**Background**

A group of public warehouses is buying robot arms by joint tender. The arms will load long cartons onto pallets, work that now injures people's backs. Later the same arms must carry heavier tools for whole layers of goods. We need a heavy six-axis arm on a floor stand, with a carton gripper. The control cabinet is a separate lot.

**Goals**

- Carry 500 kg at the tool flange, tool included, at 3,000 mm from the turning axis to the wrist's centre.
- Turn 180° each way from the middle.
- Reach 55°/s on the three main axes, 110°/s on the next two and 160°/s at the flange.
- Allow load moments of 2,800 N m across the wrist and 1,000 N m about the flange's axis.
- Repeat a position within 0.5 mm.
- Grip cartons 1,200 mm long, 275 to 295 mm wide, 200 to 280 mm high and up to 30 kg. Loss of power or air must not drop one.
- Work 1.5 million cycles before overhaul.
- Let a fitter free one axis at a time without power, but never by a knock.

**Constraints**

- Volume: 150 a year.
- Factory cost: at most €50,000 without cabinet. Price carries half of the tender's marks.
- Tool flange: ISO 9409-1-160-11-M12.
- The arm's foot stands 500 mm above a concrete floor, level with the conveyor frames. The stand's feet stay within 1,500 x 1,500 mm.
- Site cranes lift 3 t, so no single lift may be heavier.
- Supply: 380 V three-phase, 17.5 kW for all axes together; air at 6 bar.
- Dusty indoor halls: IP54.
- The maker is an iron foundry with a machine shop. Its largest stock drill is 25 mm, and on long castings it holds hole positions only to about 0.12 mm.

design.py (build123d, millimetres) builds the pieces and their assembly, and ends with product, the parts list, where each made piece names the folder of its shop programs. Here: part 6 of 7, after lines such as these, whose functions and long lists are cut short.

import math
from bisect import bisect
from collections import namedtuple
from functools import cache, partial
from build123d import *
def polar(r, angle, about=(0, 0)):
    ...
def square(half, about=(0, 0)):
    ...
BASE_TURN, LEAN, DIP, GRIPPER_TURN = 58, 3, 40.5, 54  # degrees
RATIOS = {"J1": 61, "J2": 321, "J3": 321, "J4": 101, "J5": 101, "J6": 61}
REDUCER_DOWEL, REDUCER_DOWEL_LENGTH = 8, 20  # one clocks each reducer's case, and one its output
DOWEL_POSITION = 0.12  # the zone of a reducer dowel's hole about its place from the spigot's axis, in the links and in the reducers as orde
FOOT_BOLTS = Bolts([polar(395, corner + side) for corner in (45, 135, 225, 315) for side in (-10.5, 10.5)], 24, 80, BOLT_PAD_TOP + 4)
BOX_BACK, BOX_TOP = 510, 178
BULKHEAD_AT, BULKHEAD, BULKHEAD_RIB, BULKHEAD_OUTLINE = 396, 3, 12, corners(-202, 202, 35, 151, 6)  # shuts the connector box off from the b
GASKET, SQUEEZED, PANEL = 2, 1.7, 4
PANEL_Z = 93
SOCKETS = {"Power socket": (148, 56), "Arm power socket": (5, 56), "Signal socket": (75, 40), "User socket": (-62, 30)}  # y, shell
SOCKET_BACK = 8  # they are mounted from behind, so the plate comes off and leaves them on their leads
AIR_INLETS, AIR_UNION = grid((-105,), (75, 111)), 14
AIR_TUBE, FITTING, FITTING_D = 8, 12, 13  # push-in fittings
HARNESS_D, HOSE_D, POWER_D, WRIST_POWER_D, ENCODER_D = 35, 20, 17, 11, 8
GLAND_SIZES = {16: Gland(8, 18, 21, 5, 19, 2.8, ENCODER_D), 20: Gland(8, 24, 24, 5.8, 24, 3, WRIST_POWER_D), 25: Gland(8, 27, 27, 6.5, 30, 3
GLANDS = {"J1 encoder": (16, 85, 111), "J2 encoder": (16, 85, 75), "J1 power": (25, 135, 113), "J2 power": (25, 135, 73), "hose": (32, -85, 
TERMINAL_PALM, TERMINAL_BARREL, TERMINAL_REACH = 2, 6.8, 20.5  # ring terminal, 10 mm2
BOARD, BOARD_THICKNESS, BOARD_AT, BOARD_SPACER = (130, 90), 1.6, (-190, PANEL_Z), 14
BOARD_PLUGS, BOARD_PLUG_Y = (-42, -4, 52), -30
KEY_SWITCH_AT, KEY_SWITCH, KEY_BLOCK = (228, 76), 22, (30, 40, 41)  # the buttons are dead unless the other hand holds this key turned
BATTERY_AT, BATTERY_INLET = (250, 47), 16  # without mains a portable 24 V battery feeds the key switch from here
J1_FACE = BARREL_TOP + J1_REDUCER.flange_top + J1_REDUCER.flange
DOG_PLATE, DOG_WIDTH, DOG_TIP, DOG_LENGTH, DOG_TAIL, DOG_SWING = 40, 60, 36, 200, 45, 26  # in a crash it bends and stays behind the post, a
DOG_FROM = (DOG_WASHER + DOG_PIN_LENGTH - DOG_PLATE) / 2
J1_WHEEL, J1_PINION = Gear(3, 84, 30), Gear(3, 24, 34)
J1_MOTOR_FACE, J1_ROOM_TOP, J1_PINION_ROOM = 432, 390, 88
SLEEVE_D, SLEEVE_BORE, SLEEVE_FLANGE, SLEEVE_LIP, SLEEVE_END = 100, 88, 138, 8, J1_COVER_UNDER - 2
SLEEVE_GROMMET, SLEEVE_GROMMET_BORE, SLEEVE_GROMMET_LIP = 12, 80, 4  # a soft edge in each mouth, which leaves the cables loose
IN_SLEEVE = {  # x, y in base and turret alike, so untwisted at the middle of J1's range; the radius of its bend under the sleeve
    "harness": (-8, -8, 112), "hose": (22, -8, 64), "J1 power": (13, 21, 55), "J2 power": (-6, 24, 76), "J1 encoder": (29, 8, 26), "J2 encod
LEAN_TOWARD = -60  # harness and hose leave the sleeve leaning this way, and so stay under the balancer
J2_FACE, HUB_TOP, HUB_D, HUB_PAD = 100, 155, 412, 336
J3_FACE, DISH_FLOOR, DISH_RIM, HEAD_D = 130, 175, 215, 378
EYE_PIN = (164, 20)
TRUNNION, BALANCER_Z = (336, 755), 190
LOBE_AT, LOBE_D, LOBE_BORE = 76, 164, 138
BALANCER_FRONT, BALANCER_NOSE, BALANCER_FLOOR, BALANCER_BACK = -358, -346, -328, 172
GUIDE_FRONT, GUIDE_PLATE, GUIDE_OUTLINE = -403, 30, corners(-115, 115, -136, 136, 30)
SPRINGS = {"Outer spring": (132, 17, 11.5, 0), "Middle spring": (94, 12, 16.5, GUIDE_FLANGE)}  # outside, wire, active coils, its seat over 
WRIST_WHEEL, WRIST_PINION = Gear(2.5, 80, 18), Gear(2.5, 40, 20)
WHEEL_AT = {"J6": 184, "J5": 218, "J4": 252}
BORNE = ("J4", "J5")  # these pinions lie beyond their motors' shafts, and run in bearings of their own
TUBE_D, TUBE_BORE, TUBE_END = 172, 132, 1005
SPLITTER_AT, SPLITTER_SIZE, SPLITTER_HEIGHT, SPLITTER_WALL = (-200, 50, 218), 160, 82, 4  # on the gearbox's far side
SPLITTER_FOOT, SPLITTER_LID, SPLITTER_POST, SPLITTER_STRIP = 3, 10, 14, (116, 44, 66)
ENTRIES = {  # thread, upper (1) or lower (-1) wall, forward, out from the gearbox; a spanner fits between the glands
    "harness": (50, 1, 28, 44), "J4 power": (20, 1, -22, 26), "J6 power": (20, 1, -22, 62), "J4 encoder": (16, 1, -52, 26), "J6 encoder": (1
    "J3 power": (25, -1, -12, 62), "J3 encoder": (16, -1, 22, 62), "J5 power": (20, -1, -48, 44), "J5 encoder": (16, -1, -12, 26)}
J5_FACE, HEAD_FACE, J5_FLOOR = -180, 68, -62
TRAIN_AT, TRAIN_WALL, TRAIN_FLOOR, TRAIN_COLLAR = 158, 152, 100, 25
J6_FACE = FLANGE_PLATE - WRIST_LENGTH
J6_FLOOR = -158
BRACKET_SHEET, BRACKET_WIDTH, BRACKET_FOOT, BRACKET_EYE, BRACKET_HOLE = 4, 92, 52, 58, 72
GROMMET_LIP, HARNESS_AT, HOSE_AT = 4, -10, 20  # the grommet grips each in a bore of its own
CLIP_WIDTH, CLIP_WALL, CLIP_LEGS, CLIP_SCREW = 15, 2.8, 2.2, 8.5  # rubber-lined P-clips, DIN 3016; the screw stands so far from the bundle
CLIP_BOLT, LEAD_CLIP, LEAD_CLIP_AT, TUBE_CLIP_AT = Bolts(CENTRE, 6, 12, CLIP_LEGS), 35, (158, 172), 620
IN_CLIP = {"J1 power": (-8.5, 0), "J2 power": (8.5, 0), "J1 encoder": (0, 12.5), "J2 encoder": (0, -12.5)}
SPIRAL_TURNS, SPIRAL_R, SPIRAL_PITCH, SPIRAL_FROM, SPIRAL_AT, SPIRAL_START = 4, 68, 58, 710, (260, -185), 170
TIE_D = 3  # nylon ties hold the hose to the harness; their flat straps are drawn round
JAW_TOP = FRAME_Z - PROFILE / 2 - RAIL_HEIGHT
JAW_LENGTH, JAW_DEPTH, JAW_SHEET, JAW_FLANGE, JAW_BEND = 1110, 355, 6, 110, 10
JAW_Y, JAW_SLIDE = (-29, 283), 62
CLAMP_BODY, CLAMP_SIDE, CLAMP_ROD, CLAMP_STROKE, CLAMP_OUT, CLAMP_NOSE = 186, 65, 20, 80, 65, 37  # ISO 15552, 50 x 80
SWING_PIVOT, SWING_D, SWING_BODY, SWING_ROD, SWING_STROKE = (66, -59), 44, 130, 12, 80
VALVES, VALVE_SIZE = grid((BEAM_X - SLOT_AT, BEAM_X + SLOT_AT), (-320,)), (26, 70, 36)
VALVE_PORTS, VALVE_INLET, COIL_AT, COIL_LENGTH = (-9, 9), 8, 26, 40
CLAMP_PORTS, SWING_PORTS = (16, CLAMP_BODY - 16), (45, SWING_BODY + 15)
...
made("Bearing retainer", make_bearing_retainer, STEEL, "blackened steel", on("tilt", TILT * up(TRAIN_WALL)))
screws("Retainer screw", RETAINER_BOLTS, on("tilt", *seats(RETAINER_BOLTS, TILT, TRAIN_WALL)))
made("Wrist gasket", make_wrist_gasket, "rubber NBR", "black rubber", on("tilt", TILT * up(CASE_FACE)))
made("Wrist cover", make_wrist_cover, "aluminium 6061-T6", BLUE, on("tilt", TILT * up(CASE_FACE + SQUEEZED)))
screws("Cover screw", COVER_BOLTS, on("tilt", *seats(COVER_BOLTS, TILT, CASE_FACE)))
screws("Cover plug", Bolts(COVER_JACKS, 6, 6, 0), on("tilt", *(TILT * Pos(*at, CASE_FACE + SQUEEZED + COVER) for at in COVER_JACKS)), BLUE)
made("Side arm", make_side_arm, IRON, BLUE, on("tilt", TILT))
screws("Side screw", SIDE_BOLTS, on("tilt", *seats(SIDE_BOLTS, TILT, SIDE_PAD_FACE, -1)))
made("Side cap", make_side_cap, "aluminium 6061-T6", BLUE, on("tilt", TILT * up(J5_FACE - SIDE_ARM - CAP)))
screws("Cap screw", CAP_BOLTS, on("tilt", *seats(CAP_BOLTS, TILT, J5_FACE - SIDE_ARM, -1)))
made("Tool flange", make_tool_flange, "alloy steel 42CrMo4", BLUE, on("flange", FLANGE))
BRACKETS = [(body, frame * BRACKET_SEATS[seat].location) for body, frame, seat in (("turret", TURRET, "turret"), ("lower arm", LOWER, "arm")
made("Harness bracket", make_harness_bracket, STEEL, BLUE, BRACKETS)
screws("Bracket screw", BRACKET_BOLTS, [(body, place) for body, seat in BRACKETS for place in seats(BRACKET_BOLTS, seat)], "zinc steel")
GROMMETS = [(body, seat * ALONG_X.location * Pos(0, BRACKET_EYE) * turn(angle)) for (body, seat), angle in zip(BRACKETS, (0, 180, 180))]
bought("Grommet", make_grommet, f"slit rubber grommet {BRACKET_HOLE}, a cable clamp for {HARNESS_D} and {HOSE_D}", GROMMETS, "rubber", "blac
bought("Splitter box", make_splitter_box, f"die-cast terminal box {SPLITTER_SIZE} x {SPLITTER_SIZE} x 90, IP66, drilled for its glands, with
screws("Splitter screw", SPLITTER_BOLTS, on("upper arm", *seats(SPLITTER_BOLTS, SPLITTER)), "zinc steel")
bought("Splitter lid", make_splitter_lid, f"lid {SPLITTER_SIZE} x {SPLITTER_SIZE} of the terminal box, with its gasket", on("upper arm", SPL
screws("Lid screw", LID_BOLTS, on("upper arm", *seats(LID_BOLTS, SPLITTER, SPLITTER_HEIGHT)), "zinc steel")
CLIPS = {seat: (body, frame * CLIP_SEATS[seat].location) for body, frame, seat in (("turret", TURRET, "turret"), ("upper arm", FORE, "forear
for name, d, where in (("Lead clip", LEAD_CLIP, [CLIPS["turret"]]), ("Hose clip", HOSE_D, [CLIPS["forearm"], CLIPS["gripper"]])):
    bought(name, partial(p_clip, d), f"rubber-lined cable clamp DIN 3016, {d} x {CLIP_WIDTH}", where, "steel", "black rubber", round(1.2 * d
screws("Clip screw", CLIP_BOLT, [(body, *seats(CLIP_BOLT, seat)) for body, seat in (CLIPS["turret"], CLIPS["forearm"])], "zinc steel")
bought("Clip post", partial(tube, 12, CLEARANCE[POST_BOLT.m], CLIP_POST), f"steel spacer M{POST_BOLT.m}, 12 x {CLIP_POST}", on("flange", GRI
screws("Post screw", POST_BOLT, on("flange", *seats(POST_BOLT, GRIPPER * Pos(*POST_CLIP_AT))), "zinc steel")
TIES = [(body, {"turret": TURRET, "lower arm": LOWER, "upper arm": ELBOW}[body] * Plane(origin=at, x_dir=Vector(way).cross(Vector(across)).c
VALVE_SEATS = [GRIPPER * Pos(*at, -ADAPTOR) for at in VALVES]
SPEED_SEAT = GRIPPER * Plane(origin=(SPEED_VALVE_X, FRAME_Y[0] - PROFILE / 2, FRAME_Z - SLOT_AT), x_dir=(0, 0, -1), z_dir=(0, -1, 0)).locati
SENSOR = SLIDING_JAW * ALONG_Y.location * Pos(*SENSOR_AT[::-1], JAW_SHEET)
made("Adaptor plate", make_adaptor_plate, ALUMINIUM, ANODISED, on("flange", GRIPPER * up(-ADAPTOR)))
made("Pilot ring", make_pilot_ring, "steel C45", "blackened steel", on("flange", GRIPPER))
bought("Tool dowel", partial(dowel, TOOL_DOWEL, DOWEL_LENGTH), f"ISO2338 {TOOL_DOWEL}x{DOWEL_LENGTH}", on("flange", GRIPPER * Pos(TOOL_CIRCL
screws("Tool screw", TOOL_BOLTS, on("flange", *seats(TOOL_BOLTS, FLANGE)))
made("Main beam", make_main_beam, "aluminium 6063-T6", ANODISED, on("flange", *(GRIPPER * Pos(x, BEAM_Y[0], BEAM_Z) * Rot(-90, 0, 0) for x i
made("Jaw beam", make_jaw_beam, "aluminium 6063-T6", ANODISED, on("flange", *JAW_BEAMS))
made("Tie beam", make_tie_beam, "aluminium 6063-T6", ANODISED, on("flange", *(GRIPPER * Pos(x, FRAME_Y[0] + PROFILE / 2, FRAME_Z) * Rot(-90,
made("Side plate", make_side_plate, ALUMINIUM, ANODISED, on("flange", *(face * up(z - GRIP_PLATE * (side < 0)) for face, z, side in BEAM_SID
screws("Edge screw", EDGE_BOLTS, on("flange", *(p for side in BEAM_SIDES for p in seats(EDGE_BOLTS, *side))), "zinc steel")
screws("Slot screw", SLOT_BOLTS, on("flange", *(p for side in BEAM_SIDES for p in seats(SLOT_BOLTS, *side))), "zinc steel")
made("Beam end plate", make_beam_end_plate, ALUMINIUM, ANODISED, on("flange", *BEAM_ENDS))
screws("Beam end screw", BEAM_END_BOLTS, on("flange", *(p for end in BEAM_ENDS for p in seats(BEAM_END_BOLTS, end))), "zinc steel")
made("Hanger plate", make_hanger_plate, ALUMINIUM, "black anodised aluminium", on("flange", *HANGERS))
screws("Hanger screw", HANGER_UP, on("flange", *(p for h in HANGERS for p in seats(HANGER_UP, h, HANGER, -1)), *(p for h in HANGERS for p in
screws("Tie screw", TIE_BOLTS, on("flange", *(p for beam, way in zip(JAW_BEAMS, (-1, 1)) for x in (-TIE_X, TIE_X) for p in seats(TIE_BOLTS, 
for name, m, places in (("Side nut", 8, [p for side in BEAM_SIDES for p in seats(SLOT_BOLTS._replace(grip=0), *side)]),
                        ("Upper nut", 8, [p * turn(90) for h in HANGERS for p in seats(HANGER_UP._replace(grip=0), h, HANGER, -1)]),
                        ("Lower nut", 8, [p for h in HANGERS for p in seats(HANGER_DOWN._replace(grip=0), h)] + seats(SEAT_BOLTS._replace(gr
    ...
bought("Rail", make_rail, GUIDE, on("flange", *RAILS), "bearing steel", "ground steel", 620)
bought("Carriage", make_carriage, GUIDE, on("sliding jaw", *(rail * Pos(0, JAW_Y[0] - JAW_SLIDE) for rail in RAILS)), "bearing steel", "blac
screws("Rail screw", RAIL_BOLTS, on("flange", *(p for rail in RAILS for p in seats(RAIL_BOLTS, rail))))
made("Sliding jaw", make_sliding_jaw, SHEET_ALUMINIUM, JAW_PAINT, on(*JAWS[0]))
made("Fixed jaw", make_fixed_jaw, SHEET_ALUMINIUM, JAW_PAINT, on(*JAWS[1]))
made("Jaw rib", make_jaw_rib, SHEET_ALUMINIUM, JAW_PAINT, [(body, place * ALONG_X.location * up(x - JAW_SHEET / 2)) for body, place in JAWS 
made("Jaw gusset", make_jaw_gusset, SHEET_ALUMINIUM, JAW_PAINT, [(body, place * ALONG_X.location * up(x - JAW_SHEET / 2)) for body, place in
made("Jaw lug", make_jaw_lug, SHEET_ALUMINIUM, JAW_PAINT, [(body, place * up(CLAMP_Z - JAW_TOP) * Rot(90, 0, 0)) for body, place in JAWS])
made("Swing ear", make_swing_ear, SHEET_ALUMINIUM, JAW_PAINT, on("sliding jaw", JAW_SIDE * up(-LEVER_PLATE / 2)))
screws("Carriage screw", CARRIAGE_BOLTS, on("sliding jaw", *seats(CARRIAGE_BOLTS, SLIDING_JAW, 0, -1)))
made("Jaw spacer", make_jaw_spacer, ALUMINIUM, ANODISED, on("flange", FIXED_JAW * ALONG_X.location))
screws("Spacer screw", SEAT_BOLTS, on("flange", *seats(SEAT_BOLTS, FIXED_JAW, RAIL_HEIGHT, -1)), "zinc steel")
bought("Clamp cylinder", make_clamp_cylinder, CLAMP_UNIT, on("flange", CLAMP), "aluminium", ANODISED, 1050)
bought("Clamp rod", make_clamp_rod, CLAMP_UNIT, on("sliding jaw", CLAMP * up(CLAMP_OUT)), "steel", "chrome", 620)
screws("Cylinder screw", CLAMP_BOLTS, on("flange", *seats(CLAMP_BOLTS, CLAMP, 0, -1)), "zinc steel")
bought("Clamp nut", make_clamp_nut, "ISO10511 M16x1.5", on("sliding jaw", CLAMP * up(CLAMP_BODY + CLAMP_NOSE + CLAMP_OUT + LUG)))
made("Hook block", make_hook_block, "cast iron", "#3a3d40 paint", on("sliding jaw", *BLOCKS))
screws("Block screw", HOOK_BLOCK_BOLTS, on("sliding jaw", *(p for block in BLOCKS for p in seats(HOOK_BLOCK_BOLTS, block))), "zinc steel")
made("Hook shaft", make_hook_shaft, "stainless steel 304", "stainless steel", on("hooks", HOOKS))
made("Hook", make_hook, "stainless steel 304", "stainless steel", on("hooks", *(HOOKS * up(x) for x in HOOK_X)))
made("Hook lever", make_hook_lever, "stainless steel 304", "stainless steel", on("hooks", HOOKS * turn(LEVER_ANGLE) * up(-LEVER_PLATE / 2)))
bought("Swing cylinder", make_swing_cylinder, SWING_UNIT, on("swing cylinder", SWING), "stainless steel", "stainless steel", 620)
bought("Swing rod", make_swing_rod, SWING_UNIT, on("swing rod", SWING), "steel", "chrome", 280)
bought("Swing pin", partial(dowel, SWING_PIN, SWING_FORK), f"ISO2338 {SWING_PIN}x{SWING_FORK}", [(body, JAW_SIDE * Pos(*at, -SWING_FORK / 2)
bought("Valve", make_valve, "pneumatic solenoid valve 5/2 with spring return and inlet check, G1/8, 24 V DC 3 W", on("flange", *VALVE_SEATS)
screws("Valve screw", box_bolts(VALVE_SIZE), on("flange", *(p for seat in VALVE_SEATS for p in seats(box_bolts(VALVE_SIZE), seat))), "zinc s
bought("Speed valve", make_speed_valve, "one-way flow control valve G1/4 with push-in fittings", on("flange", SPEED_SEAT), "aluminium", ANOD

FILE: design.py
screws("Speed valve screw", box_bolts(SPEED_VALVE), on("flange", *seats(box_bolts(SPEED_VALVE), SPEED_SEAT)), "zinc steel")
bought("Junction box", partial(screwed_box, JUNCTION_SIZE), "junction box with 24 terminals, 60 V 3 A", on("flange", GRIPPER * Pos(*JUNCTION_AT)), "ABS", "white plastic", 260)
bought("Carton sensor", partial(screwed_box, SENSOR_SIZE), "diffuse photoelectric sensor, 24 V DC, NPN", on("sliding jaw", SENSOR), "PBT", "grey plastic", 60)
screws("Sensor screw", box_bolts(SENSOR_SIZE), on("sliding jaw", *seats(box_bolts(SENSOR_SIZE), SENSOR)), "zinc steel")
screws("Junction screw", box_bolts(JUNCTION_SIZE), on("flange", *seats(box_bolts(JUNCTION_SIZE), GRIPPER * Pos(*JUNCTION_AT))), "zinc steel")


def copies(name):
    make, _, where = PARTS[name]
    return [place * features(make)[0] for _, place in where]


def each(name, *numbers):
    return [f"{name}-{k}" for k in numbers or range(1, len(PARTS[name][2]) + 1)]


def threads(name):
    """The threads of a bought unit, and of the rod and its eye, which screw together."""
    return [{"male": f["kind"] == "thread", "d": f["d"], "pitch": f["pitch"], "from": list(at), "to": list(at + f["way"] * f["depth"])}
            for f in features(PARTS[name][0])[1] if f["kind"] in ("tap", "thread") for at in f["at"]]


def entry(name):
    listed = PARTS[name][1]
    return {**listed, "threads": threads(name)} if ("bought" in listed or name in ("Balancer rod", "Rod eye")) and threads(name) else listed


def dowel_holes(name):
    """The holes for the reducers' dowels, as a link's drawing gives them."""
    return [{"at": list(at + f["way"] * f["depth"] / 2), "d": f["d"], "size": "H7", "position": DOWEL_POSITION}
            for f in features(PARTS[name][0])[1] if f["kind"] == "ream" and f["d"] == REDUCER_DOWEL for at in f["at"]]


DOWELLED = ("Base", "Turret", "Lower arm", "Elbow housing", "Forearm", "Wrist housing", "Side arm", "Tilt housing", "Tool flange")
BODIES = {}
for name, (_, _, where) in PARTS.items():
    for copy, (body, _) in zip(each(name), where):
        BODIES.setdefault(body, []).append(copy)


# ---------------------------------------------------------------- Joins
def joined(how, firsts, *seconds):
    """Joins each of firsts to its partner in seconds; a single partner takes them all."""
    return [[a, b, how] for a, b in zip(firsts, seconds * len(firsts) if len(seconds) == 1 else seconds)]


def seated(bearing, housings, shafts):
    return joined("press", each(f"{bearing} outer"), *housings) + joined("press", each(f"{bearing} inner"), *shafts)


LEGS, BEAMS, TRAIN_SPINDLES = each("Pedestal leg"), each("Pedestal beam"), ["Cross shaft-1", "Idler shaft-1", "Cross shaft-2"]
JOINS = [
    *joined("weld", LEGS, *each("Foot plate")), *joined("weld", LEGS + BEAMS, "Pedestal top-1"), *joined("weld", BEAMS, *LEGS), *joined("weld", BEAMS, *LEGS[-1:], *LEGS[:-1]),
    *joined("weld", each("Gusset"), *(beam for beam in BEAMS for _ in range(2))), *joined("weld", each("Gusset"), *(leg for k in range(4) for leg in (LEGS[k], LEGS[k - 1]))),
    *joined("press", each("Foot dowel"), "Pedestal top-1"), *joined("press", each("Dowel") + each("Diamond dowel"), *["Elbow housing-1", "Tilt housing-1"] * 2), ["Tool dowel-1", "Tool flange-1", "press"],
    *joined("press", each("Reducer dowel"), *("Forearm-1" if (axis, part) == ("J4", "carrier") else f"{axis} reducer {part}-1" for axis in REDUCERS for part in ("case", "carrier"))),
    *joined("press", each("Seal cap"), "J5 reducer carrier-1", "J6 reducer carrier-1"),
    ["J1 wheel-1", "J1 reducer input-1", "press"], *joined("press", each("Sleeve grommet"), "Cable sleeve-1"), *joined("press", ["Guide bush-1", "Rod wiper-1"], "Rod guide-1"), ["End plug-1", "End plate-1", "snap"],
    *joined("press", each("Input seal") + ["Sleeve seal-1", "Nose seal-1", "Stub seal-1", "Tilt seal-1"], "Turret-1", "Elbow housing-1", "J1 cover-1", "Forearm-1", "J4 reducer input-1", "Wrist housing-1"),
    *joined("press", each("Trunnion bearing outer") + each("Needle seal", 1, 2), "Balancer housing-1"), *joined("press", each("Eye bearing outer") + each("Needle seal", 3, 4), "Rod eye-1"),
    ["J5 shaft bearing outer-1", "J4 shaft-1", "press"], ["J6 stub needles outer-1", "J5 stub-1", "press"], ["Stub circlip-1", "J5 stub-1", "snap"],
    *seated("Rear pinion bearing", ["Elbow housing-1"], ["J4 pinion-1", "J5 pinion-1"]), *joined("press", each("Front pinion bearing inner"), "J4 pinion-1", "J5 pinion-1"),
    *([f"{axis} wheel-1", f"{axis} shaft-1", "press"] for axis in WHEEL_AT),
    ["J4 shaft bearing inner-1", "J4 shaft-1", "press"], ["J6 shaft bearing inner-1", "J6 shaft-1", "press"],
    *seated("J5 stub bearing", ["Cartridge-1"], ["J5 stub-1"]), *seated("J6 stub bearing", ["J5 stub-1"], ["J6 stub-1"]), *seated("Tilt bearing", ["Wrist housing-1"], ["Tilt housing-1"]),
    *seated("Train bearing", ["Tilt housing-1"], [shaft for shaft in TRAIN_SPINDLES for _ in range(2)]), *joined("press", each("Train gear"), *TRAIN_SPINDLES),
    *joined("press", each("Large mitre"), "J5 stub-1", "J5 reducer input-1"), *joined("press", each("Small mitre"), "J6 stub-1", *each("Cross shaft"), "J6 reducer input-1"),
    *joined("snap", each("Grommet"), *each("Harness bracket")), *joined("snap", each("Button boot"), "Connector plate-1"), ["Pilot ring-1", "Adaptor plate-1", "press"],
    *joined("weld", each("Jaw rib", 1, 2) + each("Jaw gusset", 1, 2) + ["Jaw lug-1", "Swing ear-1"], "Sliding jaw-1"), *joined("weld", each("Jaw rib", 3, 4) + each("Jaw gusset", 3, 4) + ["Jaw lug-2"], "Fixed jaw-1"),
    *joined("weld", each("Hook") + ["Hook lever-1"], "Hook shaft-1"), *joined("press", each("Swing pin"), "Swing cylinder-1", "Swing rod-1")]


# ---------------------------------------------------------------- Joints and gearing
def joint(name, on, moves, frame, at=0, kind="hinge", **more):
    """About or along the frame's z."""
    return {"name": name, "type": kind, "on": on, "moves": moves, "at": spot(frame, z=at), "axis": along(frame), **more}


def spins(body, on, frame, at=0):
    return joint(body, on, body, frame, at)


def geared(follows, drive, ratio, first, second, unit=False):
    return {"follows": follows, "drive": drive, "ratio": ratio, "between": [first, second], **({"unit": True} if unit else {})}


RANGES = {"J1": (BASE_TURN - 180, BASE_TURN + 180), "J2": (LEAN - 55, LEAN + 90), "J3": (-105 - DIP - LEAN, 70 - DIP - LEAN), "J4": (-145, 145), "J5": (-105 - (90 - DIP), 105 - (90 - DIP)), "J6": (-360, 360)}

JOINTS = [
    joint("J1", "ground", "turret", TURRET, J1_FACE, range=RANGES["J1"]),
    joint("J2", "turret", "lower arm", SHOULDER, J2_FACE, range=RANGES["J2"]),
    joint("J3", "lower arm", "upper arm", ELBOW, J3_FACE, range=RANGES["J3"]),
    joint("J4", "upper arm", "wrist", FORE, TUBE_END, range=RANGES["J4"]),
    joint("J5", "wrist", "tilt", WRIST, range=RANGES["J5"]),
    joint("J6", "tilt", "flange", J6_AXIS, -J6_FACE, range=RANGES["J6"]),
    joint("balancer", "turret", "balancer", BALANCER),
    joint("stop dog", "turret", "stop dog", DOG, DOG_FROM + DOG_PLATE / 2, range=(-DOG_SWING, DOG_SWING), holds_by="load"),
    joint("rod", "balancer", "rod", ROD_LINE, GUIDE_FRONT, "slide"),
    *(spins(f"{axis} rotor", body, place) for axis, (_, body, place, _, _) in MOTORS.items()),
    spins("J1 input", "turret", TURRET, J1_FACE),
    *(spins(f"{axis} shaft", "upper arm", FORE, z) for axis, z in WHEEL_AT.items()),
    spins("J5 input", "wrist", WRIST, J5_FLOOR),
    *(spins(body, "tilt", place, TRAIN_WALL) for body, place in TRAIN_SHAFTS.items()),
    spins("J6 input", "tilt", J6_AXIS, -J6_FLOOR),
    joint("jaw", "flange", "sliding jaw", CLAMP, CLAMP_BODY, "slide", range=(-CLAMP_OUT, CLAMP_STROKE - CLAMP_OUT)),
    joint("hooks", "sliding jaw", "hooks", HOOKS),
    joint("swing", "sliding jaw", "swing cylinder", JAW_SIDE * Pos(*SWING_PIVOT)),
    joint("hook stroke", "swing cylinder", "swing rod", SWING, SWING_BODY, "slide", range=(HOOKS_OUT, SWING_LEFT))]
LOOPS = [{"between": ["rod", "lower arm"], "at": spot(LOWER, *EYE_PIN, BALANCER_Z), "axis": along(LOWER)},
         {"between": ["swing rod", "hooks"], "at": spot(JAW_SIDE, *LEVER_PIN), "axis": along(JAW_SIDE)}]
WRIST_STAGE = -WRIST_WHEEL.teeth / WRIST_PINION.teeth
# The wrist is a differential: rolling J4 turns the J5 and J6 shafts with it, and tilting J5 turns the J6 shaft, one to one, and the controller adds these turns to their motors'.
# Each couple gives the ratio with the other axes held.
COUPLES = [
    geared("J1 input", "J1", RATIOS["J1"], "J1 reducer input-1", "J1 reducer carrier-1", True),
    geared("J1 rotor", "J1 input", J1_WHEEL.teeth / J1_PINION.teeth, "J1 pinion-1", "J1 wheel-1"),  # the motor stands shaft down
    geared("J2 rotor", "J2", RATIOS["J2"], "J2 reducer input-1", "J2 reducer carrier-1", True),
    geared("J3 rotor", "J3", -RATIOS["J3"], "J3 reducer input-1", "J3 reducer carrier-1", True),
    geared("J4 shaft", "J4", -RATIOS["J4"], "J4 reducer input-1", "J4 reducer case-1", True),
    geared("J5 input", "J5", RATIOS["J5"], "J5 reducer input-1", "J5 reducer carrier-1", True),
    geared("J5 shaft", "J5 input", -1, "Large mitre-1", "Large mitre-2"),
    geared("J6 input", "J6", RATIOS["J6"], "J6 reducer input-1", "J6 reducer carrier-1", True),
    geared("lower cross shaft", "J6 input", -1, "Small mitre-3", "Small mitre-4"),
    geared("idler", "lower cross shaft", -1, "Train gear-2", "Train gear-3"),
    geared("upper cross shaft", "idler", -1, "Train gear-1", "Train gear-2"),
    geared("J6 shaft", "upper cross shaft", 1, "Small mitre-1", "Small mitre-2"),
    *(geared(f"{axis} rotor", f"{axis} shaft", WRIST_STAGE, f"{axis} pinion-1", f"{axis} wheel-1") for axis in WHEEL_AT)]
# Each rating is the lesser of the reducer's own and 0.85 of the motor's torque through all its stages; J1's driver holds the peak to what the spur stage bears.
RATINGS = {"J1": (8700, 18000, 55), "J2": (12000, 30000, 55), "J3": (7000, 17500, 55), "J4": (3200, 6400, 110), "J5": (3200, 6400, 110), "J6": (1225, 2450, 160)}  # N m rated and peak, degrees a second
DRIVES = [*({"joint": axis, "by": [f"{axis} motor stator-1", f"{axis} motor rotor-1"], "rated": rated, "peak": peak, "speed": speed, "brake": True} for axis, (rated, peak, speed) in RATINGS.items()),
          {"joint": "jaw", "by": ["Clamp cylinder-1", "Clamp rod-1"], "rated": 990, "peak": 990, "speed": 200},
          {"joint": "hook stroke", "by": ["Swing cylinder-1", "Swing rod-1"], "rated": 680, "peak": 750, "speed": 200}]
SPRING_SEATS = [{"copy": copy, "from": ["balancer", spot(ROD_LINE, *at, BALANCER_FLOOR + seat)], "to": ["rod", spot(ROD_LINE, *at, SPRING_PLATE_AT)]} for name, (*_, seat) in SPRINGS.items() for copy, at in zip(each(name), square(LOBE_AT))]
STOPS = [{"joint": "stop dog", "at": side * DOG_SWING, "between": ["Stop dog-1", "Turret-1"]} for side in (-1, 1)]
FOLLOWERS = [{"joint": "stop dog", "between": ["Stop dog-1", "Base-1"], "pushed": True}]


# ---------------------------------------------------------------- Order of assembly
def named(what):
    """Copies from pieces' names, copies' names and lists of them."""
    return [copy for item in what for copy in (item if isinstance(item, list) else each(item) if item in PARTS else [item])]


def first(*what):
    return [{"put": named(what)}]


def put(frame, way, travel, *what):
    """From that way in the frame: +1 or -1 along its z, or (x, y, z)."""
    return [{"put": named(what), "from": along(frame, *(way if isinstance(way, tuple) else (0, 0, way))), "travel": travel}]


def led(frame, moves, *what):
    """By several straight moves in the frame, from its place outward."""
    return [{"put": named(what), "path": [along(frame, *move) for move in moves]}]


def driven(name, *numbers, way=1, travel=None):
    """Screws, plugs and pins, each along its own axis."""
    steps, length = {}, travel or features(PARTS[name][0])[0].bounding_box().size.Z + 10
    for copy in each(name, *numbers):
        axis = along(PARTS[name][2][int(copy.rpartition("-")[2]) - 1][1], z=way)
        steps.setdefault(tuple(round(v, 3) for v in axis), {"put": [], "from": axis, "travel": round(length)})["put"].append(copy)
    return list(steps.values())


def group(name, *steps):
    return [{"group": name, "steps": [step for some in steps for step in some]}]


def both(bearing, *numbers):
    return each(f"{bearing} outer", *numbers) + each(f"{bearing} inner", *numbers)


def reducer_unit(axis, *more):
    """The reducer with its O-ring and dowels, and what goes on its input. A slotted punch sets each dowel's lands across the radius."""
    parts, k = [f"{axis} reducer {part}" for part in ("case", "carrier", "disc", "input")], 2 * list(REDUCERS).index(axis)
    dowels = (k + 1,) if axis == "J4" else (k + 1, k + 2)
    return group(f"{axis} reducer", first(*parts), [{"put": [f"{axis} O-ring-1"], "in_place": "opened"}], driven("Reducer dowel", *dowels, travel=12), *more)


def motor_fitted(axis):
    motor, _, place, _, _ = MOTORS[axis]
    screw = {"J1": 1, "J6": 2}.get(axis)
    gear = put(place, 1, 140, f"{axis} pinion") + driven("Set screw", screw) if screw else []
    return [*group(f"{axis} motor", first(*(f"{axis} motor {part}" for part in ("case", "stator", "brake", "encoder", "rotor"))), gear), *put(place, -1, 160, f"@{axis} motor"),
            *driven(f"{axis} motor screw"), *driven(f"{axis} power plug", travel=30), *driven(f"{axis} encoder plug", travel=30)]


def pinion_fitted(axis):
    k = BORNE.index(axis) + 1
    return [*group(f"{axis} pinion", first(f"{axis} pinion"), put(FORE, -1, 30, both("Rear pinion bearing", k)), put(FORE, 1, 30, both("Front pinion bearing", k))), *put(FORE, 1, 150, f"@{axis} pinion")]


def bracket_fitted(k, link):
    seat = BRACKETS[k - 1][1]
    return [*group(f"bracket {k}", first(f"Harness bracket-{k}"), put(seat, (1, 0, 0), 60, f"Grommet-{k}")), *put(link, 1, 180, f"@bracket {k}"), *driven("Bracket screw", 2 * k - 1, 2 * k)]


def glands(kind, body):
    """The glands on that body, or their nuts."""
    return [copy for thread in GLAND_SIZES for copy in each(f"{kind} M{thread}") if copy in BODIES[body]]


def splitter_fitted():
    """The lid goes on once the leads are wired."""
    numbered = [(copy, PARTS[copy.rpartition("-")[0]][2][int(copy.rpartition("-")[2]) - 1][1]) for kind in ("Gland", "Gland nut") for copy in glands(kind, "upper arm")]
    return [*group("splitter", first("Splitter box"), *(put(place, 1, 15, copy) for copy, place in numbered)),
            *put(SPLITTER, 1, 100, "@splitter"), *driven("Splitter screw", travel=90), *driven("Splitter lid"), *driven("Lid screw")]


def jaw_welded(k, name, place, *more):
    ribs = each("Jaw rib", 2 * k - 1, 2 * k) + each("Jaw gusset", 2 * k - 1, 2 * k)
    return group(name, first(name.capitalize()), put(place, (0, 1, -1), 200, ribs), put(place, (0, -1, 0), 30, f"Jaw lug-{k}"), *more)


SIDEWAYS, FRONT, REAR = (1, 0, 0), (0, -1, 0), (0, 1, 0)


def pedestal_steps():
    return [
        *first("Foot plate"), *put(FLOOR, 1, 100, "Pedestal leg"), *put(FLOOR, 1, 150, each("Pedestal beam", 1, 3)), *put(FLOOR, 1, 150, each("Pedestal beam", 2, 4)),
        *(step for k, quarter in enumerate(QUARTERS) for step in put(quarter, SIDEWAYS, 200, each("Gusset", 2 * k + 1, 2 * k + 2))),
        *put(FLOOR, 1, 60, "Pedestal top"), *driven("Anchor"), *driven("Foot dowel")]


def base_steps():
    """Base, J1 reducer and turret are joined on the bench, where the base lies on its side for the output screws and the cover; then they are hoisted onto the pedestal."""
    return [
        *reducer_unit("J1", put(TURRET, 1, 60, "J1 wheel")), *group("J1 cover", first("J1 cover"), put(BASE, 1, 30, "Sleeve seal"), driven("Grease plug", 10)),
        *group("base", first("Base"), put(BASE, 1, 140, "@J1 reducer"), driven("J1 case screw"), put(TURRET, 1, 80, "Turret"), driven("J1 output screw"),
               put(TURRET, 1, 320, "Cable sleeve"), driven("Sleeve screw"), put(BASE, -1, 180, "@J1 cover"), driven("J1 cover screw"), driven("Sleeve grommet"),
               driven("Dog washer"), driven("Stop dog"), driven("Dog pin")),
        *put(BASE, 1, 60, "@base"), *(step for name in ("Foot washer", "Foot bolt") for copy, at in zip(each(name), FOOT_BOLTS.points) for step in led(BASE, [(0, 0, 220), (*at, 0)], copy)),
        *group("bulkhead", first("Bulkhead"), put(BOX_FACE, -1, 30, glands("Gland", "ground")), put(BOX_FACE, 1, 30, glands("Gland nut", "ground"))),
        *put(BOX_FACE, 1, 180, "@bulkhead"), *driven("Bulkhead screw", travel=140), *driven("Earth terminal", 1, travel=140), *driven("Earth screw", 1, travel=140),
        *group("panel", first("Connector plate"), put(PANEL_FACE, -1, 50, *SOCKETS, "Air union", "Battery inlet"), put(PANEL_FACE, 1, 50, *(f"{name} nut" for name in SOCKETS), "Air union nut", "Battery inlet nut", "Button boot", "Earth screw-2", "Key switch"), driven("Inlet cap"),
               driven("Earth terminal", 2, travel=40), put(PANEL_FACE, -1, 40, "Earth nut", "Key contacts"), driven("Button guard"), driven("Guard screw"), driven("Standoff"), put(PANEL_FACE, -1, 40, "Brake board"), driven("Board screw")),
        *put(BOX_FACE, 1, 20, "Box gasket"), *put(BOX_FACE, 1, 60, "@panel"), *driven("Plate screw"), *driven("Hatch"), *driven("Hatch screw"),
        *driven("Grease plug", 1, 2), *motor_fitted("J1"), *bracket_fitted(1, TURRET), *driven("Lead clip"), *driven("Clip screw", 1)]


def arm_steps():
    return [
        *put(SIDE, -1, 40, "Input seal-1"), *reducer_unit("J2"), *put(SIDE, 1, 400, "@J2 reducer"), *driven("J2 case screw"), *driven("Grease plug", 3, 4), *driven("Buffer", travel=30), *driven("Buffer screw", travel=80),
        *put(SIDE, 1, 400, "Lower arm"), *driven("J2 output screw", travel=240), *motor_fitted("J2"), *bracket_fitted(2, LOWER),
        *group("balancer", first("Balancer housing"), put(BALANCER, 1, 40, both("Trunnion bearing", 1)), put(BALANCER, -1, 40, both("Trunnion bearing", 2)), driven("Needle seal", 1, 2, way=-1),
               group("guide", first("Rod guide"), put(ROD_LINE, 1, 80, "Guide bush"), put(ROD_LINE, -1, 20, "Rod wiper")), put(ROD_LINE, -1, 30, "@guide"), driven("Guide screw"),
               group("rod", first("Rod eye"), put(BALANCER, 1, 40, both("Eye bearing", 1)), put(BALANCER, -1, 40, both("Eye bearing", 2)), driven("Needle seal", 3, 4, way=-1), put(ROD_LINE, 1, 60, "Balancer rod")),
               put(ROD_LINE, 1, 520, "Spring guide"), put(ROD_LINE, 1, 520, *SPRINGS), put(ROD_LINE, -1, 620, "@rod"), put(ROD_LINE, 1, 120, "Spring plate"), put(ROD_LINE, 1, 60, "Rod nut"),
               put(ROD_LINE, 1, 20, "End plate"), driven("End screw"), driven("End plug")),
        *put(ROD_LINE, 1, 720, "@balancer"), *driven("Trunnion pin"), *driven("Trunnion screw"), *driven("Eye pin"), *driven("Eye screw"), *driven("Grease nipple"),
        *reducer_unit("J3"), *group("elbow", first("Elbow housing"), put(ELBOW, -1, 40, "Input seal-2"), put(ELBOW, 1, 260, "@J3 reducer"), driven("J3 case screw"), driven("Grease plug", 5, 6, 7, 8, 9), bracket_fitted(3, ELBOW)),
        *put(ELBOW, -1, 300, "@elbow"), *driven("J3 output screw", travel=120), *motor_fitted("J3")]


def forearm_steps():
    """Each pinion follows its own wheel, so none has to pass the teeth of another; the motors of J4 and J5 only plug into theirs."""
    return [
        *group("J6 drive", first("J6 shaft"), put(FORE, SIDEWAYS, 20, "J6 key"), put(FORE, -1, 70, "J6 wheel"), driven("Set screw", 5), put(FORE, -1, 30, both("J6 shaft bearing"))), *put(FORE, 1, 140, "@J6 drive"), *put(FORE, 1, 930, both("Rear thrust bearing")),
        *group("J5 drive", first("J5 shaft"), put(FORE, SIDEWAYS, 20, "J5 key"), put(FORE, -1, 60, "J5 wheel"), driven("Set screw", 4)), *put(FORE, 1, 930, "@J5 drive"), *put(FORE, 1, 900, both("Front thrust bearing")), *pinion_fitted("J5"),
        *group("J4 drive", first("J4 shaft"), put(FORE, -1, 80, both("J4 shaft bearing")), put(FORE, SIDEWAYS, 20, "J4 key"), put(FORE, -1, 60, "J4 wheel"), driven("Set screw", 3), put(FORE, -1, 40, both("J5 shaft bearing"))), *put(FORE, 1, 900, "@J4 drive"), *pinion_fitted("J4"),
        *put(FORE, 1, 30, each("Dowel", 1), each("Diamond dowel", 1)), *group("forearm", first("Forearm"), driven("Reducer dowel", 8, travel=12), put(FORE, -1, 30, "Shaft shim", "Pinion shim")), *put(FORE, 1, 860, "@forearm"), *driven("Forearm screw"),
        *put(FORE, 1, 160, "Nose seal"), *motor_fitted("J4"), *motor_fitted("J5"), *motor_fitted("J6"), *splitter_fitted(),
        *reducer_unit("J4", put(FORE, 1, 20, "Stub seal")), *put(FORE, 1, 150, "@J4 reducer"), *driven("J4 output screw"), *driven("Hose clip", 1), *driven("Clip screw", 2)]


def wrist_steps():
    return [
        *group("core", first("J6 stub"), put(BACK, -1, 50, both("J6 stub needles")), put(BACK, -1, 40, both("J6 stub thrust bearing")), put(BACK, SIDEWAYS, 20, "Small key-1"), put(BACK, -1, 40, "Small mitre-1")),
        *group("cartridge", first("Cartridge"), put(BACK, -1, 30, both("J5 stub bearing", 1)), put(BACK, 1, 40, both("J5 stub bearing", 2)), put(BACK, -1, 250, "J5 stub"), put(BACK, 1, 60, "Stub circlip"),
               put(BACK, -1, 40, "Large shim-1"), put(BACK, SIDEWAYS, 40, "Large key"), put(BACK, -1, 40, "Large mitre-1"), put(BACK, -1, 270, "@core"), put(BACK, 1, 70, both("J6 stub bearing"))),
        *(step for k, (shaft, place) in enumerate(zip(TRAIN_SPINDLES, TRAIN_SHAFTS.values())) for step in
          group(f"spindle {k + 1}", first(shaft), put(place, -1, 60, both("Train bearing", 2 * k + 1)), put(place, 1, 50, both("Train bearing", 2 * k + 2)),
                *(put(place, -1, 40, f"Small shim-{n}") for n in ((1,), (), (2,))[k]), put(place, SIDEWAYS, 20, each("Small key", k + 4, *((2,), (), (3,))[k])))),
        *reducer_unit("J5", put(WRIST, 1, 40, "Large mitre-2"), driven("Seal cap", 1, way=-1)), *reducer_unit("J6", put(J6_AXIS, -1, 40, "Small mitre-4"), driven("Seal cap", 2, way=-1)),
        *group("tilt", first("Tilt housing"), put(J6_AXIS, 1, 130, "Small mitre-3"), *(put(TILT, 1, 180, f"@spindle {k}") for k in (1, 2, 3)), put(TILT, -1, 40, "Small mitre-2"),
               put(TILT, 1, 50, "Train shim"), put(TILT, 1, 50, "Bearing retainer"), driven("Retainer screw", travel=50), *(put(TILT, 1, 40, gear) for gear in each("Train gear")),
               put(TILT, 1, 20, "Wrist gasket"), put(TILT, 1, 20, "Wrist cover"), driven("Cover screw"), driven("Cover plug"), driven("Vent plug", 5),
               put(J6_AXIS, 1, 100, "@J6 reducer"), driven("J6 case screw"), put(J6_AXIS, 1, 40, "Tool flange"), driven("J6 output screw"), put(TILT, -1, 30, each("Dowel", 2), each("Diamond dowel", 2))),
        *group("wrist", first("Wrist housing"), driven("Vent plug", 1, 2, 3, 4), put(BACK, 1, 360, "@cartridge"), driven("Cartridge screw", travel=140), put(WRIST, -1, 120, "@J5 reducer"), driven("J5 case screw"),
               put(WRIST, 1, 30, both("Tilt bearing")), put(WRIST, 1, 20, "Tilt seal"), put(TILT, 1, 260, "@tilt"), put(TILT, -1, 80, "Side arm"), driven("J5 output screw"), driven("Side screw"), put(TILT, -1, 20, "Side cap"), driven("Cap screw")),
        *put(FORE, 1, 160, "@wrist"),
        *(step for copy, at in zip(each("J4 case screw"), J4_CASE_BOLTS.points) for step in led(REDUCERS["J4"][5], [(0, 0, 50), (*at, 0)], copy))]


def gripper_steps():
    return [
        *group("adaptor", first("Adaptor plate"), put(GRIPPER, 1, 30, "Pilot ring"), put(GRIPPER, 1, 30, "Junction box"), driven("Junction screw", travel=100), driven("Clip post"), driven("Hose clip", 2), driven("Post screw")),
        *put(GRIPPER, -1, 30, "Tool dowel"), *put(GRIPPER, -1, 120, "@adaptor"), *driven("Tool screw"),
        *group("hooks", first("Hook shaft"), put(HOOKS, -1, 560, "Hook lever"), put(HOOKS, -1, 540, "Hook block-2"), [{"put": [hook], "from": along(HOOKS, 0, -1, 0), "travel": 40} for hook in each("Hook")], put(HOOKS, -1, 50, "Hook block-1"), put(HOOKS, 1, 50, "Hook block-3")),
        *jaw_welded(1, "sliding jaw", SLIDING_JAW, put(SLIDING_JAW, (0, 1, -1), 120, "Swing ear"), put(SLIDING_JAW, REAR, 80, "@hooks"), driven("Block screw"),
                    put(SLIDING_JAW, REAR, 80, "Swing cylinder", "Swing rod"), driven("Swing pin"), put(SLIDING_JAW, REAR, 40, "Carton sensor"), driven("Sensor screw")),
        *jaw_welded(2, "fixed jaw", FIXED_JAW, put(GRIPPER, FRONT, 40, "Clamp cylinder", "Clamp rod"), driven("Cylinder screw")),
        *group("frame", first("Tie beam"), put(GRIPPER, FRONT, 260, "Rail nut"), put(GRIPPER, FRONT, 60, "Jaw beam-1"), put(GRIPPER, REAR, 60, "Jaw beam-2"), put(GRIPPER, SIDEWAYS, 650, "Speed valve nut"), driven("Tie screw"),
               put(GRIPPER, SIDEWAYS, 1150, "Lower nut"), put(GRIPPER, -1, 40, "Rail", "Carriage"), driven("Rail screw", 2, 3, 5, 6),
               [{**driven("Rail screw", 1, 4)[0], "aside": dict.fromkeys(each("Carriage"), along(GRIPPER, 0, 60, 0))}], put(GRIPPER, 1, 30, "Hanger plate"), driven("Hanger screw", *range(9, 17)),
               put(GRIPPER, 1, 30, "Main beam"), put(GRIPPER, FRONT, 820, "Upper nut", "Side nut", "Valve nut"), driven("Hanger screw", *range(1, 9)),
               driven("Beam end plate"), driven("Beam end screw"), put(GRIPPER, 1, 30, "Valve"), driven("Valve screw", travel=50), driven("Speed valve"), driven("Speed valve screw", travel=60),
               put(GRIPPER, -1, 20, "Jaw spacer"), put(GRIPPER, -1, 120, "@fixed jaw"), driven("Spacer screw"), put(GRIPPER, 1, 120, "Side plate"), driven("Slot screw"),
               led(GRIPPER, [(0, -34, 0), (0, 0, -150)], "@sliding jaw"), led(GRIPPER, [(0, 0, -30), (0, -300, 0)], "Carriage screw"), led(GRIPPER, [(0, -45, 0), (0, 0, 300)], "Clamp nut")),
        *put(GRIPPER, -1, 120, "@frame"), *driven("Edge screw")]


# ---------------------------------------------------------------- Cables and hoses
def cable(d, finish, *runs):
    """runs: (body, frame, points). A point is (x, y, z), or that and its heading; without one it heads from the point before to the next."""
    stops = [(body, Vector(spot(frame, *p[:3])), p[3:] and Vector(along(frame, *p[3:]))) for body, frame, points in runs for p in points]
    ways = [way or (stops[k + 1][1] - at).normalized() + (at - stops[k - 1][1]).normalized() for k, (_, at, way) in enumerate(stops)]
    return {"d": d, "finish": finish, "through": [[body, [round(v, 1) for v in at], [round(v, 3) for v in way.normalized()]] for (body, at, _), way in zip(stops, ways)]}


def plugged(axis, lead):
    """The end of a lead, in its motor's plug."""
    return MOTORS[axis][1], PLUGS[axis, lead], [(0, 0, 0, 0, 0, -1)]


def from_panel(y, z=PANEL_Z):
    return "ground", BASE, [(PANEL_BACK, y, z, -1, 0, 0)]


def risen(lead, lean=0):
    """Through its gland, under the J1 cover and up the sleeve. It lies loose from the gland to the turret's first clamp: about a metre of it takes J1's twist."""
    (thread, y, z), (u, v, bend) = GLANDS[lead], IN_SLEEVE[lead]
    gland = [(x, y, z, -1, 0, 0) for x in (BULKHEAD_AT + GLAND_SIZES[thread].thread_length, BULKHEAD_AT - GLAND_SIZES[thread].height)]
    bearing, mouth = math.degrees(math.atan2(y - v, BULKHEAD_AT - u)), J1_MOTOR_FACE + SLEEVE_LIP + SLEEVE_GROMMET_LIP
    arc = [(*polar(bend * (1 - cos), bearing, (u, v)), SLEEVE_END - bend * sin, *polar(-sin, bearing), cos) for cos, sin in (polar(1, angle) for angle in (90, 45, 0))]
    cos, sin = polar(1, lean)
    top = [(u, v, mouth - bend * sin, 0, 0, 1), (*polar(bend * (1 - cos), LEAN_TOWARD, (u, v)), mouth, *polar(sin, LEAN_TOWARD), cos)] if lean else [(u, v, mouth, 0, 0, 1)]
    return ("ground", BASE, gland + arc), ("turret", TURRET, top)


def gripped(k, x, way=1):
    """Through the grommet of a harness bracket."""
    return *GROMMETS[k], [(x, 0, BRACKET_SHEET / 2, 0, 0, way)]


def tied(k, x):
    return *TIES[k], [(x, 0, 0, 0, 0, 1)]


def tie_loop():
    """Once round the harness and the hose."""
    slope = math.degrees(math.acos((HARNESS_D - HOSE_D) / 2 / (HOSE_AT - HARNESS_AT)))
    arcs = (HARNESS_AT, HARNESS_D, (slope, 130, 180, 230, -slope)), (HOSE_AT, HOSE_D, (-slope, 0, slope)), (HARNESS_AT, HARNESS_D, (slope,))
    return [(*polar((d + TIE_D) / 2, angle, (x, 0)), 0, *polar(1, angle + 90), 0) for x, d, angles in arcs for angle in angles]


def clipped(seat, d, shift=(0, 0), at=0):
    """Through a P-clip."""
    x, z = moved_by([clip_axis(d)], shift)[0]
    return *CLIPS[seat], [(x, at, z, 0, 1, 0)]


def coiled():
    """The hose's spiral behind the forearm, by eight points to the turn."""
    lead = SPIRAL_PITCH / (2 * math.pi * SPIRAL_R)
    return "upper arm", ELBOW, [(-SPIRAL_FROM - SPIRAL_PITCH * k / 8, *polar(SPIRAL_R, SPIRAL_START + 45 * k, SPIRAL_AT), -lead, *polar(1, SPIRAL_START + 45 * k + 90)) for k in range(8 * SPIRAL_TURNS + 1)]


def motor_lead(axis, kind, start, before, after):
    """From a socket of the base to J1's or J2's motor, by these points before and after the turret's clip."""
    lead = f"{axis} {kind}"
    return cable(GLAND_SIZES[GLANDS[lead][0]].cable, BLACK, from_panel(*start), *risen(lead), ("turret", TURRET, before), clipped("turret", LEAD_CLIP, IN_CLIP[lead]), ("turret", TURRET, after), plugged(axis, kind))


def at_board(k):
    return "ground", BASE, [(BOARD_PLUG_END, BOARD_AT[0] + BOARD_PLUGS[k], PANEL_Z + BOARD_PLUG_Y, 1, 0, 0)]


def at_key(side, way):
    return "ground", BASE, [(BOX_BACK + SQUEEZED - KEY_BLOCK[2], KEY_SWITCH_AT[0], KEY_SWITCH_AT[1] + side * 10, way, 0, 0)]


def at_splitter(lead, way=1):
    """From the terminals out through its gland, or in."""
    ends = (SPLITTER_STRIP[1] - SPLITTER_SIZE) / 2, GLAND_SIZES[ENTRIES[lead][0]].height
    return "upper arm", SPLITTER * ENTRY_PLANES[lead].location, [(0, 0, z, 0, 0, way) for z in ends[::way]]


def elbow_lead(axis, kind, *points):
    """From the splitter box to a motor on the elbow."""
    lead = f"{axis} {kind}"
    return cable(GLAND_SIZES[ENTRIES[lead][0]].cable, BLACK, at_splitter(lead), ("upper arm", ELBOW, points), plugged(axis, kind))


def at_valve(k, *point):
    return "flange", VALVE_SEATS[k], [point]


def at_speed_valve(k, way):
    return "flange", SPEED_SEAT, [(SPEED_PORTS[k], SPEED_VALVE[1] / 2 + FITTING / 2, SPEED_VALVE[2] / 2, 0, way, 0)]


def at_swing(k):
    return "swing cylinder", SWING, [(-SWING_D / 2 - 2 - FITTING / 2, 0, SWING_PORTS[k], 1, 0, 0)]


def at_junction(y):
    return "flange", GRIPPER, [(JUNCTION_AT[0] + JUNCTION_SIZE[0] / 2, JUNCTION_AT[1] + y, 30, -1, 0, 0)]


PANEL_BACK, BOARD_PLUG_END = BOX_BACK + SQUEEZED - SOCKET_BACK, BOX_BACK + SQUEEZED - BOARD_SPACER - 12
POWER_Y, ARM_POWER_Y, SIGNAL_Y, USER_Y = (y for y, _ in SOCKETS.values())
GREY, RED, BLACK, TUBE_BLUE, EARTH_GREEN = "#8c8f90 plastic", "#e0483a plastic", "black rubber", "#1f5fc4 plastic", "#7fb02e plastic"
VALVE_END, VALVE_TOP = VALVE_SIZE[1] / 2, VALVE_SIZE[2] + FITTING / 2
SLEEVED = "flange", GRIPPER, [(390, -235, -134, -1, 0, 0), (230, -236, -146), (70, -245, -183, -1, 0, 0)]
HARNESS_WAY = [
    *risen("harness", 24), ("turret", TURRET, [(25, -65, 498), (58, -155, 500), (38, -230, 469)]), tied(0, HARNESS_AT), gripped(0, HARNESS_AT, -1), ("turret", TURRET, [(-250, -320, 535)]), tied(1, HARNESS_AT),
    ("lower arm", LOWER, [(-53, 90, 339)]), tied(2, HARNESS_AT), gripped(1, HARNESS_AT),
    # It snakes up the hollow arm: 1,310 from clamp to clamp, of which J3 needs 1,220 with the arm stretched out
    ("lower arm", LOWER, [(-87, 437, 221), (-18, 562, 242), (-1, 636, 218), (-28, 715, 177), (-132, 836, 169), (-139, 923, 182), (-1, 1122, 202)]), tied(3, HARNESS_AT), tied(4, HARNESS_AT), gripped(2, HARNESS_AT),
    ("upper arm", ELBOW, [(-262, 334, 252), (-304, 419, 161), (-292, 466, 22), (-259, 489, -139), (-249, 445, -216)]), at_splitter("harness", -1)]
HOSE_WAY = [
    *risen("hose", 30), ("turret", TURRET, [(70, -70, 496), (95, -160, 515), (35, -229, 500)]), tied(0, HOSE_AT), gripped(0, HOSE_AT, -1), ("turret", TURRET, [(-207, -284, 523)]), tied(1, HOSE_AT),
    ("lower arm", LOWER, [(-22, 100, 335)]), tied(2, HOSE_AT), gripped(1, HOSE_AT),
    ("lower arm", LOWER, [(-72, 471, 175), (-152, 601, 150), (-134, 726, 170), (-25, 830, 254), (-9, 959, 229), (6, 1029, 205), (35, 1135, 189)]), tied(3, HOSE_AT), tied(4, HOSE_AT), gripped(2, HOSE_AT),
    ("upper arm", ELBOW, [(-250, 375, 280), (-330, 456, 178), (-372, 428, 20), (-482, 364, -76), (-545, 256, -98)]), clipped("forearm", HOSE_D), coiled(),
    ("wrist", ELBOW, [(-1045, 192, -264), (-1298, 221, -284)]), ("tilt", GRIPPER, [(279, 128, 247)]), ("flange", GRIPPER, [(252, 14, 121), (239, -89, 57)]), clipped("gripper", HOSE_D), clipped("gripper", HOSE_D, at=CLIP_WIDTH)]
CABLES = [
    # The grey sleeve holds the loose power cores of J3 to J6, and their brake and encoder cores.
    cable(HARNESS_D, GREY, *HARNESS_WAY),
    cable(22, BLACK, from_panel(ARM_POWER_Y), *HARNESS_WAY),
    cable(10, BLACK, from_panel(SIGNAL_Y - 12), *HARNESS_WAY),
    # The red hose holds an air tube for each valve, and the user lead to the junction box.
    cable(HOSE_D, RED, *HOSE_WAY),
    cable(AIR_TUBE, TUBE_BLUE, from_panel(*AIR_INLETS[0]), *HOSE_WAY, ("flange", GRIPPER, [(142, -205, 12), (120, -240, -9)]), at_valve(0, 0, VALVE_END + FITTING / 2, VALVE_INLET, 0, -1, 0)),
    cable(AIR_TUBE, TUBE_BLUE, from_panel(*AIR_INLETS[1]), *HOSE_WAY, ("flange", GRIPPER, [(158, -200, 14), (159, -238, -9)]), at_valve(1, 0, VALVE_END + FITTING / 2, VALVE_INLET, 0, -1, 0)),
    cable(7, BLACK, from_panel(USER_Y), *HOSE_WAY, ("flange", GRIPPER, [(140, -185, 41), (109, -166, 45), (120, -100, 34), (140, 40, 28), (85, 176, 28)]), at_junction(18)),
    motor_lead("J1", "power", (POWER_Y - 4, PANEL_Z + 12), [(45, 36, 495), (118, 101, 474)], [(130, 258, 470), (146, 290, 550)]),
    motor_lead("J2", "power", (POWER_Y - 4, PANEL_Z - 12), [(29, 37, 524), (128, 73, 508)], [(117, 320, 460), (-120, 366, 580)]),
    motor_lead("J1", "encoder", (SIGNAL_Y + 6, PANEL_Z + 8), [(52, 22, 479), (111, 75, 497)], [(122, 245, 510), (114, 250, 700)]),
    motor_lead("J2", "encoder", (SIGNAL_Y + 6, PANEL_Z - 8), [(52, 31, 477), (111, 57, 448)], [(110, 330, 440), (-170, 540, 590)]),

    # Earth wires, from the power socket to the base and to the connector plate.
    cable(6, EARTH_GREEN, from_panel(POWER_Y + 16, PANEL_Z - 6), ("ground", BASE, [(455, 180, 105), (418, 220, 120)]), ("ground", EARTHS[0], [(TERMINAL_REACH, 0, TERMINAL_BARREL / 2, -1, 0, 0)])),
    cable(6, EARTH_GREEN, from_panel(POWER_Y + 16, PANEL_Z + 8), ("ground", BASE, [(472, 166, 118), (476, 186, 140)]), ("ground", EARTHS[1], [(TERMINAL_REACH, 0, TERMINAL_BARREL / 2, -1, 0, 0)])),
    # Wires of the brake board, with slack to draw the plate off: the 24 V pair by way of the key switch, the six brake lines and the backup cell's pair.
    cable(4, BLACK, from_panel(SIGNAL_Y, PANEL_Z + 15), ("ground", BASE, [(468, 90, 138), (432, 165, 140), (436, 222, 96)]), at_key(1, 1)),
    cable(4, BLACK, at_key(-1, -1), ("ground", BASE, [(436, 190, 46), (428, 0, 42), (436, -200, 48)]), at_board(0)),
    cable(4, BLACK, from_panel(*BATTERY_AT), ("ground", BASE, [(470, *BATTERY_AT, -1, 0, 0), (452, 239, 61.5, 0, -0.6, 0.8)]), at_key(0, 1)),  # the battery's pair joins the other at the key switch
    *(cable(4, BLACK, from_panel(SIGNAL_Y + 3 - 6 * k, PANEL_Z - 15), ("ground", BASE, [(470, 60 - 6 * k, 54), (455 - 15 * (1 - k), -30, 44), (445 + 8 * k, BOARD_AT[0] + BOARD_PLUGS[k + 1] + 26, 52)]), at_board(k + 1)) for k in (0, 1)),
    elbow_lead("J3", "power", (-182, 91, -274), (-117, 81, -294), (-37, 135, -300), (112, 208, -292), (167, 165, -273)),
    elbow_lead("J3", "encoder", (-218, 96, -294), (-120, 109, -371), (20, 136, -425), (92, 94, -432)),
    elbow_lead("J4", "power", (-191, 417, -195), (-164, 457, -89), (-116, 467, -17)),
    elbow_lead("J5", "power", (-148, 103, -244), (-94, 99, -246), (-30, 159, -250)),
    elbow_lead("J6", "power", (-193, 421, -238), (-148, 460, -131), (-134, 436, 18), (-112, 402, 111)),
    elbow_lead("J4", "encoder", (-149, 394, -217), (-59, 415, -151), (100, 420, -100), (192, 429, -11), (172, 437, 74)),
    elbow_lead("J5", "encoder", (-188, 104, -223), (-131, 88, -216), (-66, 120, -214), (60, 150, -220), (105, 195, -222)),
    elbow_lead("J6", "encoder", (-147, 392, -255), (-49, 391, -191), (120, 365, -125), (187, 352, -21), (203, 358, 90)),
    # Gripper: the leads of the valves' coils and of the sensor, and two air tubes to each cylinder.
    cable(6, BLACK, at_valve(0, 0, VALVE_END + COIL_LENGTH, COIL_AT, 0, 1, 0), ("flange", GRIPPER, [(110, -150, 10), (122, 40, 12), (70, 146, 20)]), at_junction(-10)),
    cable(6, BLACK, at_valve(1, 0, VALVE_END + COIL_LENGTH, COIL_AT, 0, 1, 0), ("flange", GRIPPER, [(169, -204, 12), (140, -140, 8), (160, 40, 12), (80, 162, 18)]), at_junction(4)),
    cable(8, BLACK, ("flange", GRIPPER, [(JUNCTION_AT[0], JUNCTION_AT[1] + JUNCTION_SIZE[1] / 2, 30, 0, 1, 0), (-89, 263, 52), (-151, 262, 52), (-158, 150, 15), (-130, -110, 8), (-52, -211, -14),
                                         (-33, -240, -108), (-99, -238, -149), (-240, -232, -138), (-400, -231, -127), (-452, -232, -160), (-405, -226, -245)]),
          ("sliding jaw", GRIPPER, [(-265, -135, -424), (-180, -58, -477), (-SENSOR_AT[0] - SENSOR_SIZE[1] / 2, JAW_Y[0] - JAW_SHEET - 12, JAW_TOP + SENSOR_AT[1], 1, 0, 0)])),
    *(cable(AIR_TUBE, TUBE_BLUE, at_valve(0, 0, y, VALVE_TOP, 0, 0, 1), ("flange", GRIPPER, [(96, -290 + y, 80 - y), (30, -250 + y, 80 - y), (-12 + y, -190, 20), (y, -150, -70 + y), (y, 10, -100 + y)]),
            ("flange", CLAMP, [(0, CLAMP_SIDE / 2 + FITTING / 2, port, 0, -1, 0)])) for y, port in zip(VALVE_PORTS, CLAMP_PORTS[::-1])),
    cable(AIR_TUBE, TUBE_BLUE, at_valve(1, 0, VALVE_PORTS[0], VALVE_TOP, 0, 0, 1), ("flange", GRIPPER, [(205, -331, 64), (263, -324, -20), (291, -262, -200)]), ("swing cylinder", GRIPPER, [(190, -160, -420)]), at_swing(1)),
    cable(AIR_TUBE, TUBE_BLUE, at_valve(1, 0, VALVE_PORTS[1], VALVE_TOP, 0, 0, 1), ("flange", GRIPPER, [(199, -290, 64), (232, -225, -19), (285, -180, -113), (409, -159, -117), (429, -207, -118)]), SLEEVED, at_speed_valve(0, -1)),
    cable(16, BLACK, SLEEVED),  # a sleeve keeps that tube from chafing on the beam's edge
    cable(AIR_TUBE, TUBE_BLUE, at_speed_valve(1, 1), ("flange", GRIPPER, [(70, -235, -250)]), ("swing cylinder", GRIPPER, [(157, -206, -350), (125, -127, -407)]), at_swing(0)),
    *(cable(TIE_D, "white plastic", (*tie, tie_loop())) for tie in TIES)]


if __name__ == "__main__":
    assembly = Compound(children=[
        *copies("Pedestal top"),  # Pedestal top
        *copies("Pedestal leg"),  # Pedestal leg
        *copies("Pedestal beam"),  # Pedestal beam
        *copies("Foot plate"),  # Foot plate
        *copies("Gusset"),  # Gusset
        *copies("Anchor"),  # Anchor
        *copies("Base"),  # Base
        *copies("Foot dowel"),  # Foot dowel
        *copies("Foot washer"),  # Foot washer
        *copies("Foot bolt"),  # Foot bolt
        *copies("Bulkhead"),  # Bulkhead
        *copies("Bulkhead screw"),  # Bulkhead screw
        *copies("Gland M16"),  # Gland M16
        *copies("Gland nut M16"),  # Gland nut M16
        *copies("Gland M20"),  # Gland M20
        *copies("Gland nut M20"),  # Gland nut M20
        *copies("Gland M25"),  # Gland M25
        *copies("Gland nut M25"),  # Gland nut M25
        *copies("Gland M32"),  # Gland M32
        *copies("Gland nut M32"),  # Gland nut M32
        *copies("Gland M50"),  # Gland M50
        *copies("Gland nut M50"),  # Gland nut M50
        *copies("Earth terminal"),  # Earth terminal
        *copies("Earth screw"),  # Earth screw
        *copies("Earth nut"),  # Earth nut
        *copies("Box gasket"),  # Box gasket
        *copies("Connector plate"),  # Connector plate
        *copies("Plate screw"),  # Plate screw
        *copies("Power socket"),  # Power socket
        *copies("Power socket nut"),  # Power socket nut
        *copies("Arm power socket"),  # Arm power socket
        *copies("Arm power socket nut"),  # Arm power socket nut
        *copies("Signal socket"),  # Signal socket
        *copies("Signal socket nut"),  # Signal socket nut
        *copies("User socket"),  # User socket
        *copies("User socket nut"),  # User socket nut
        *copies("Air union"),  # Air union
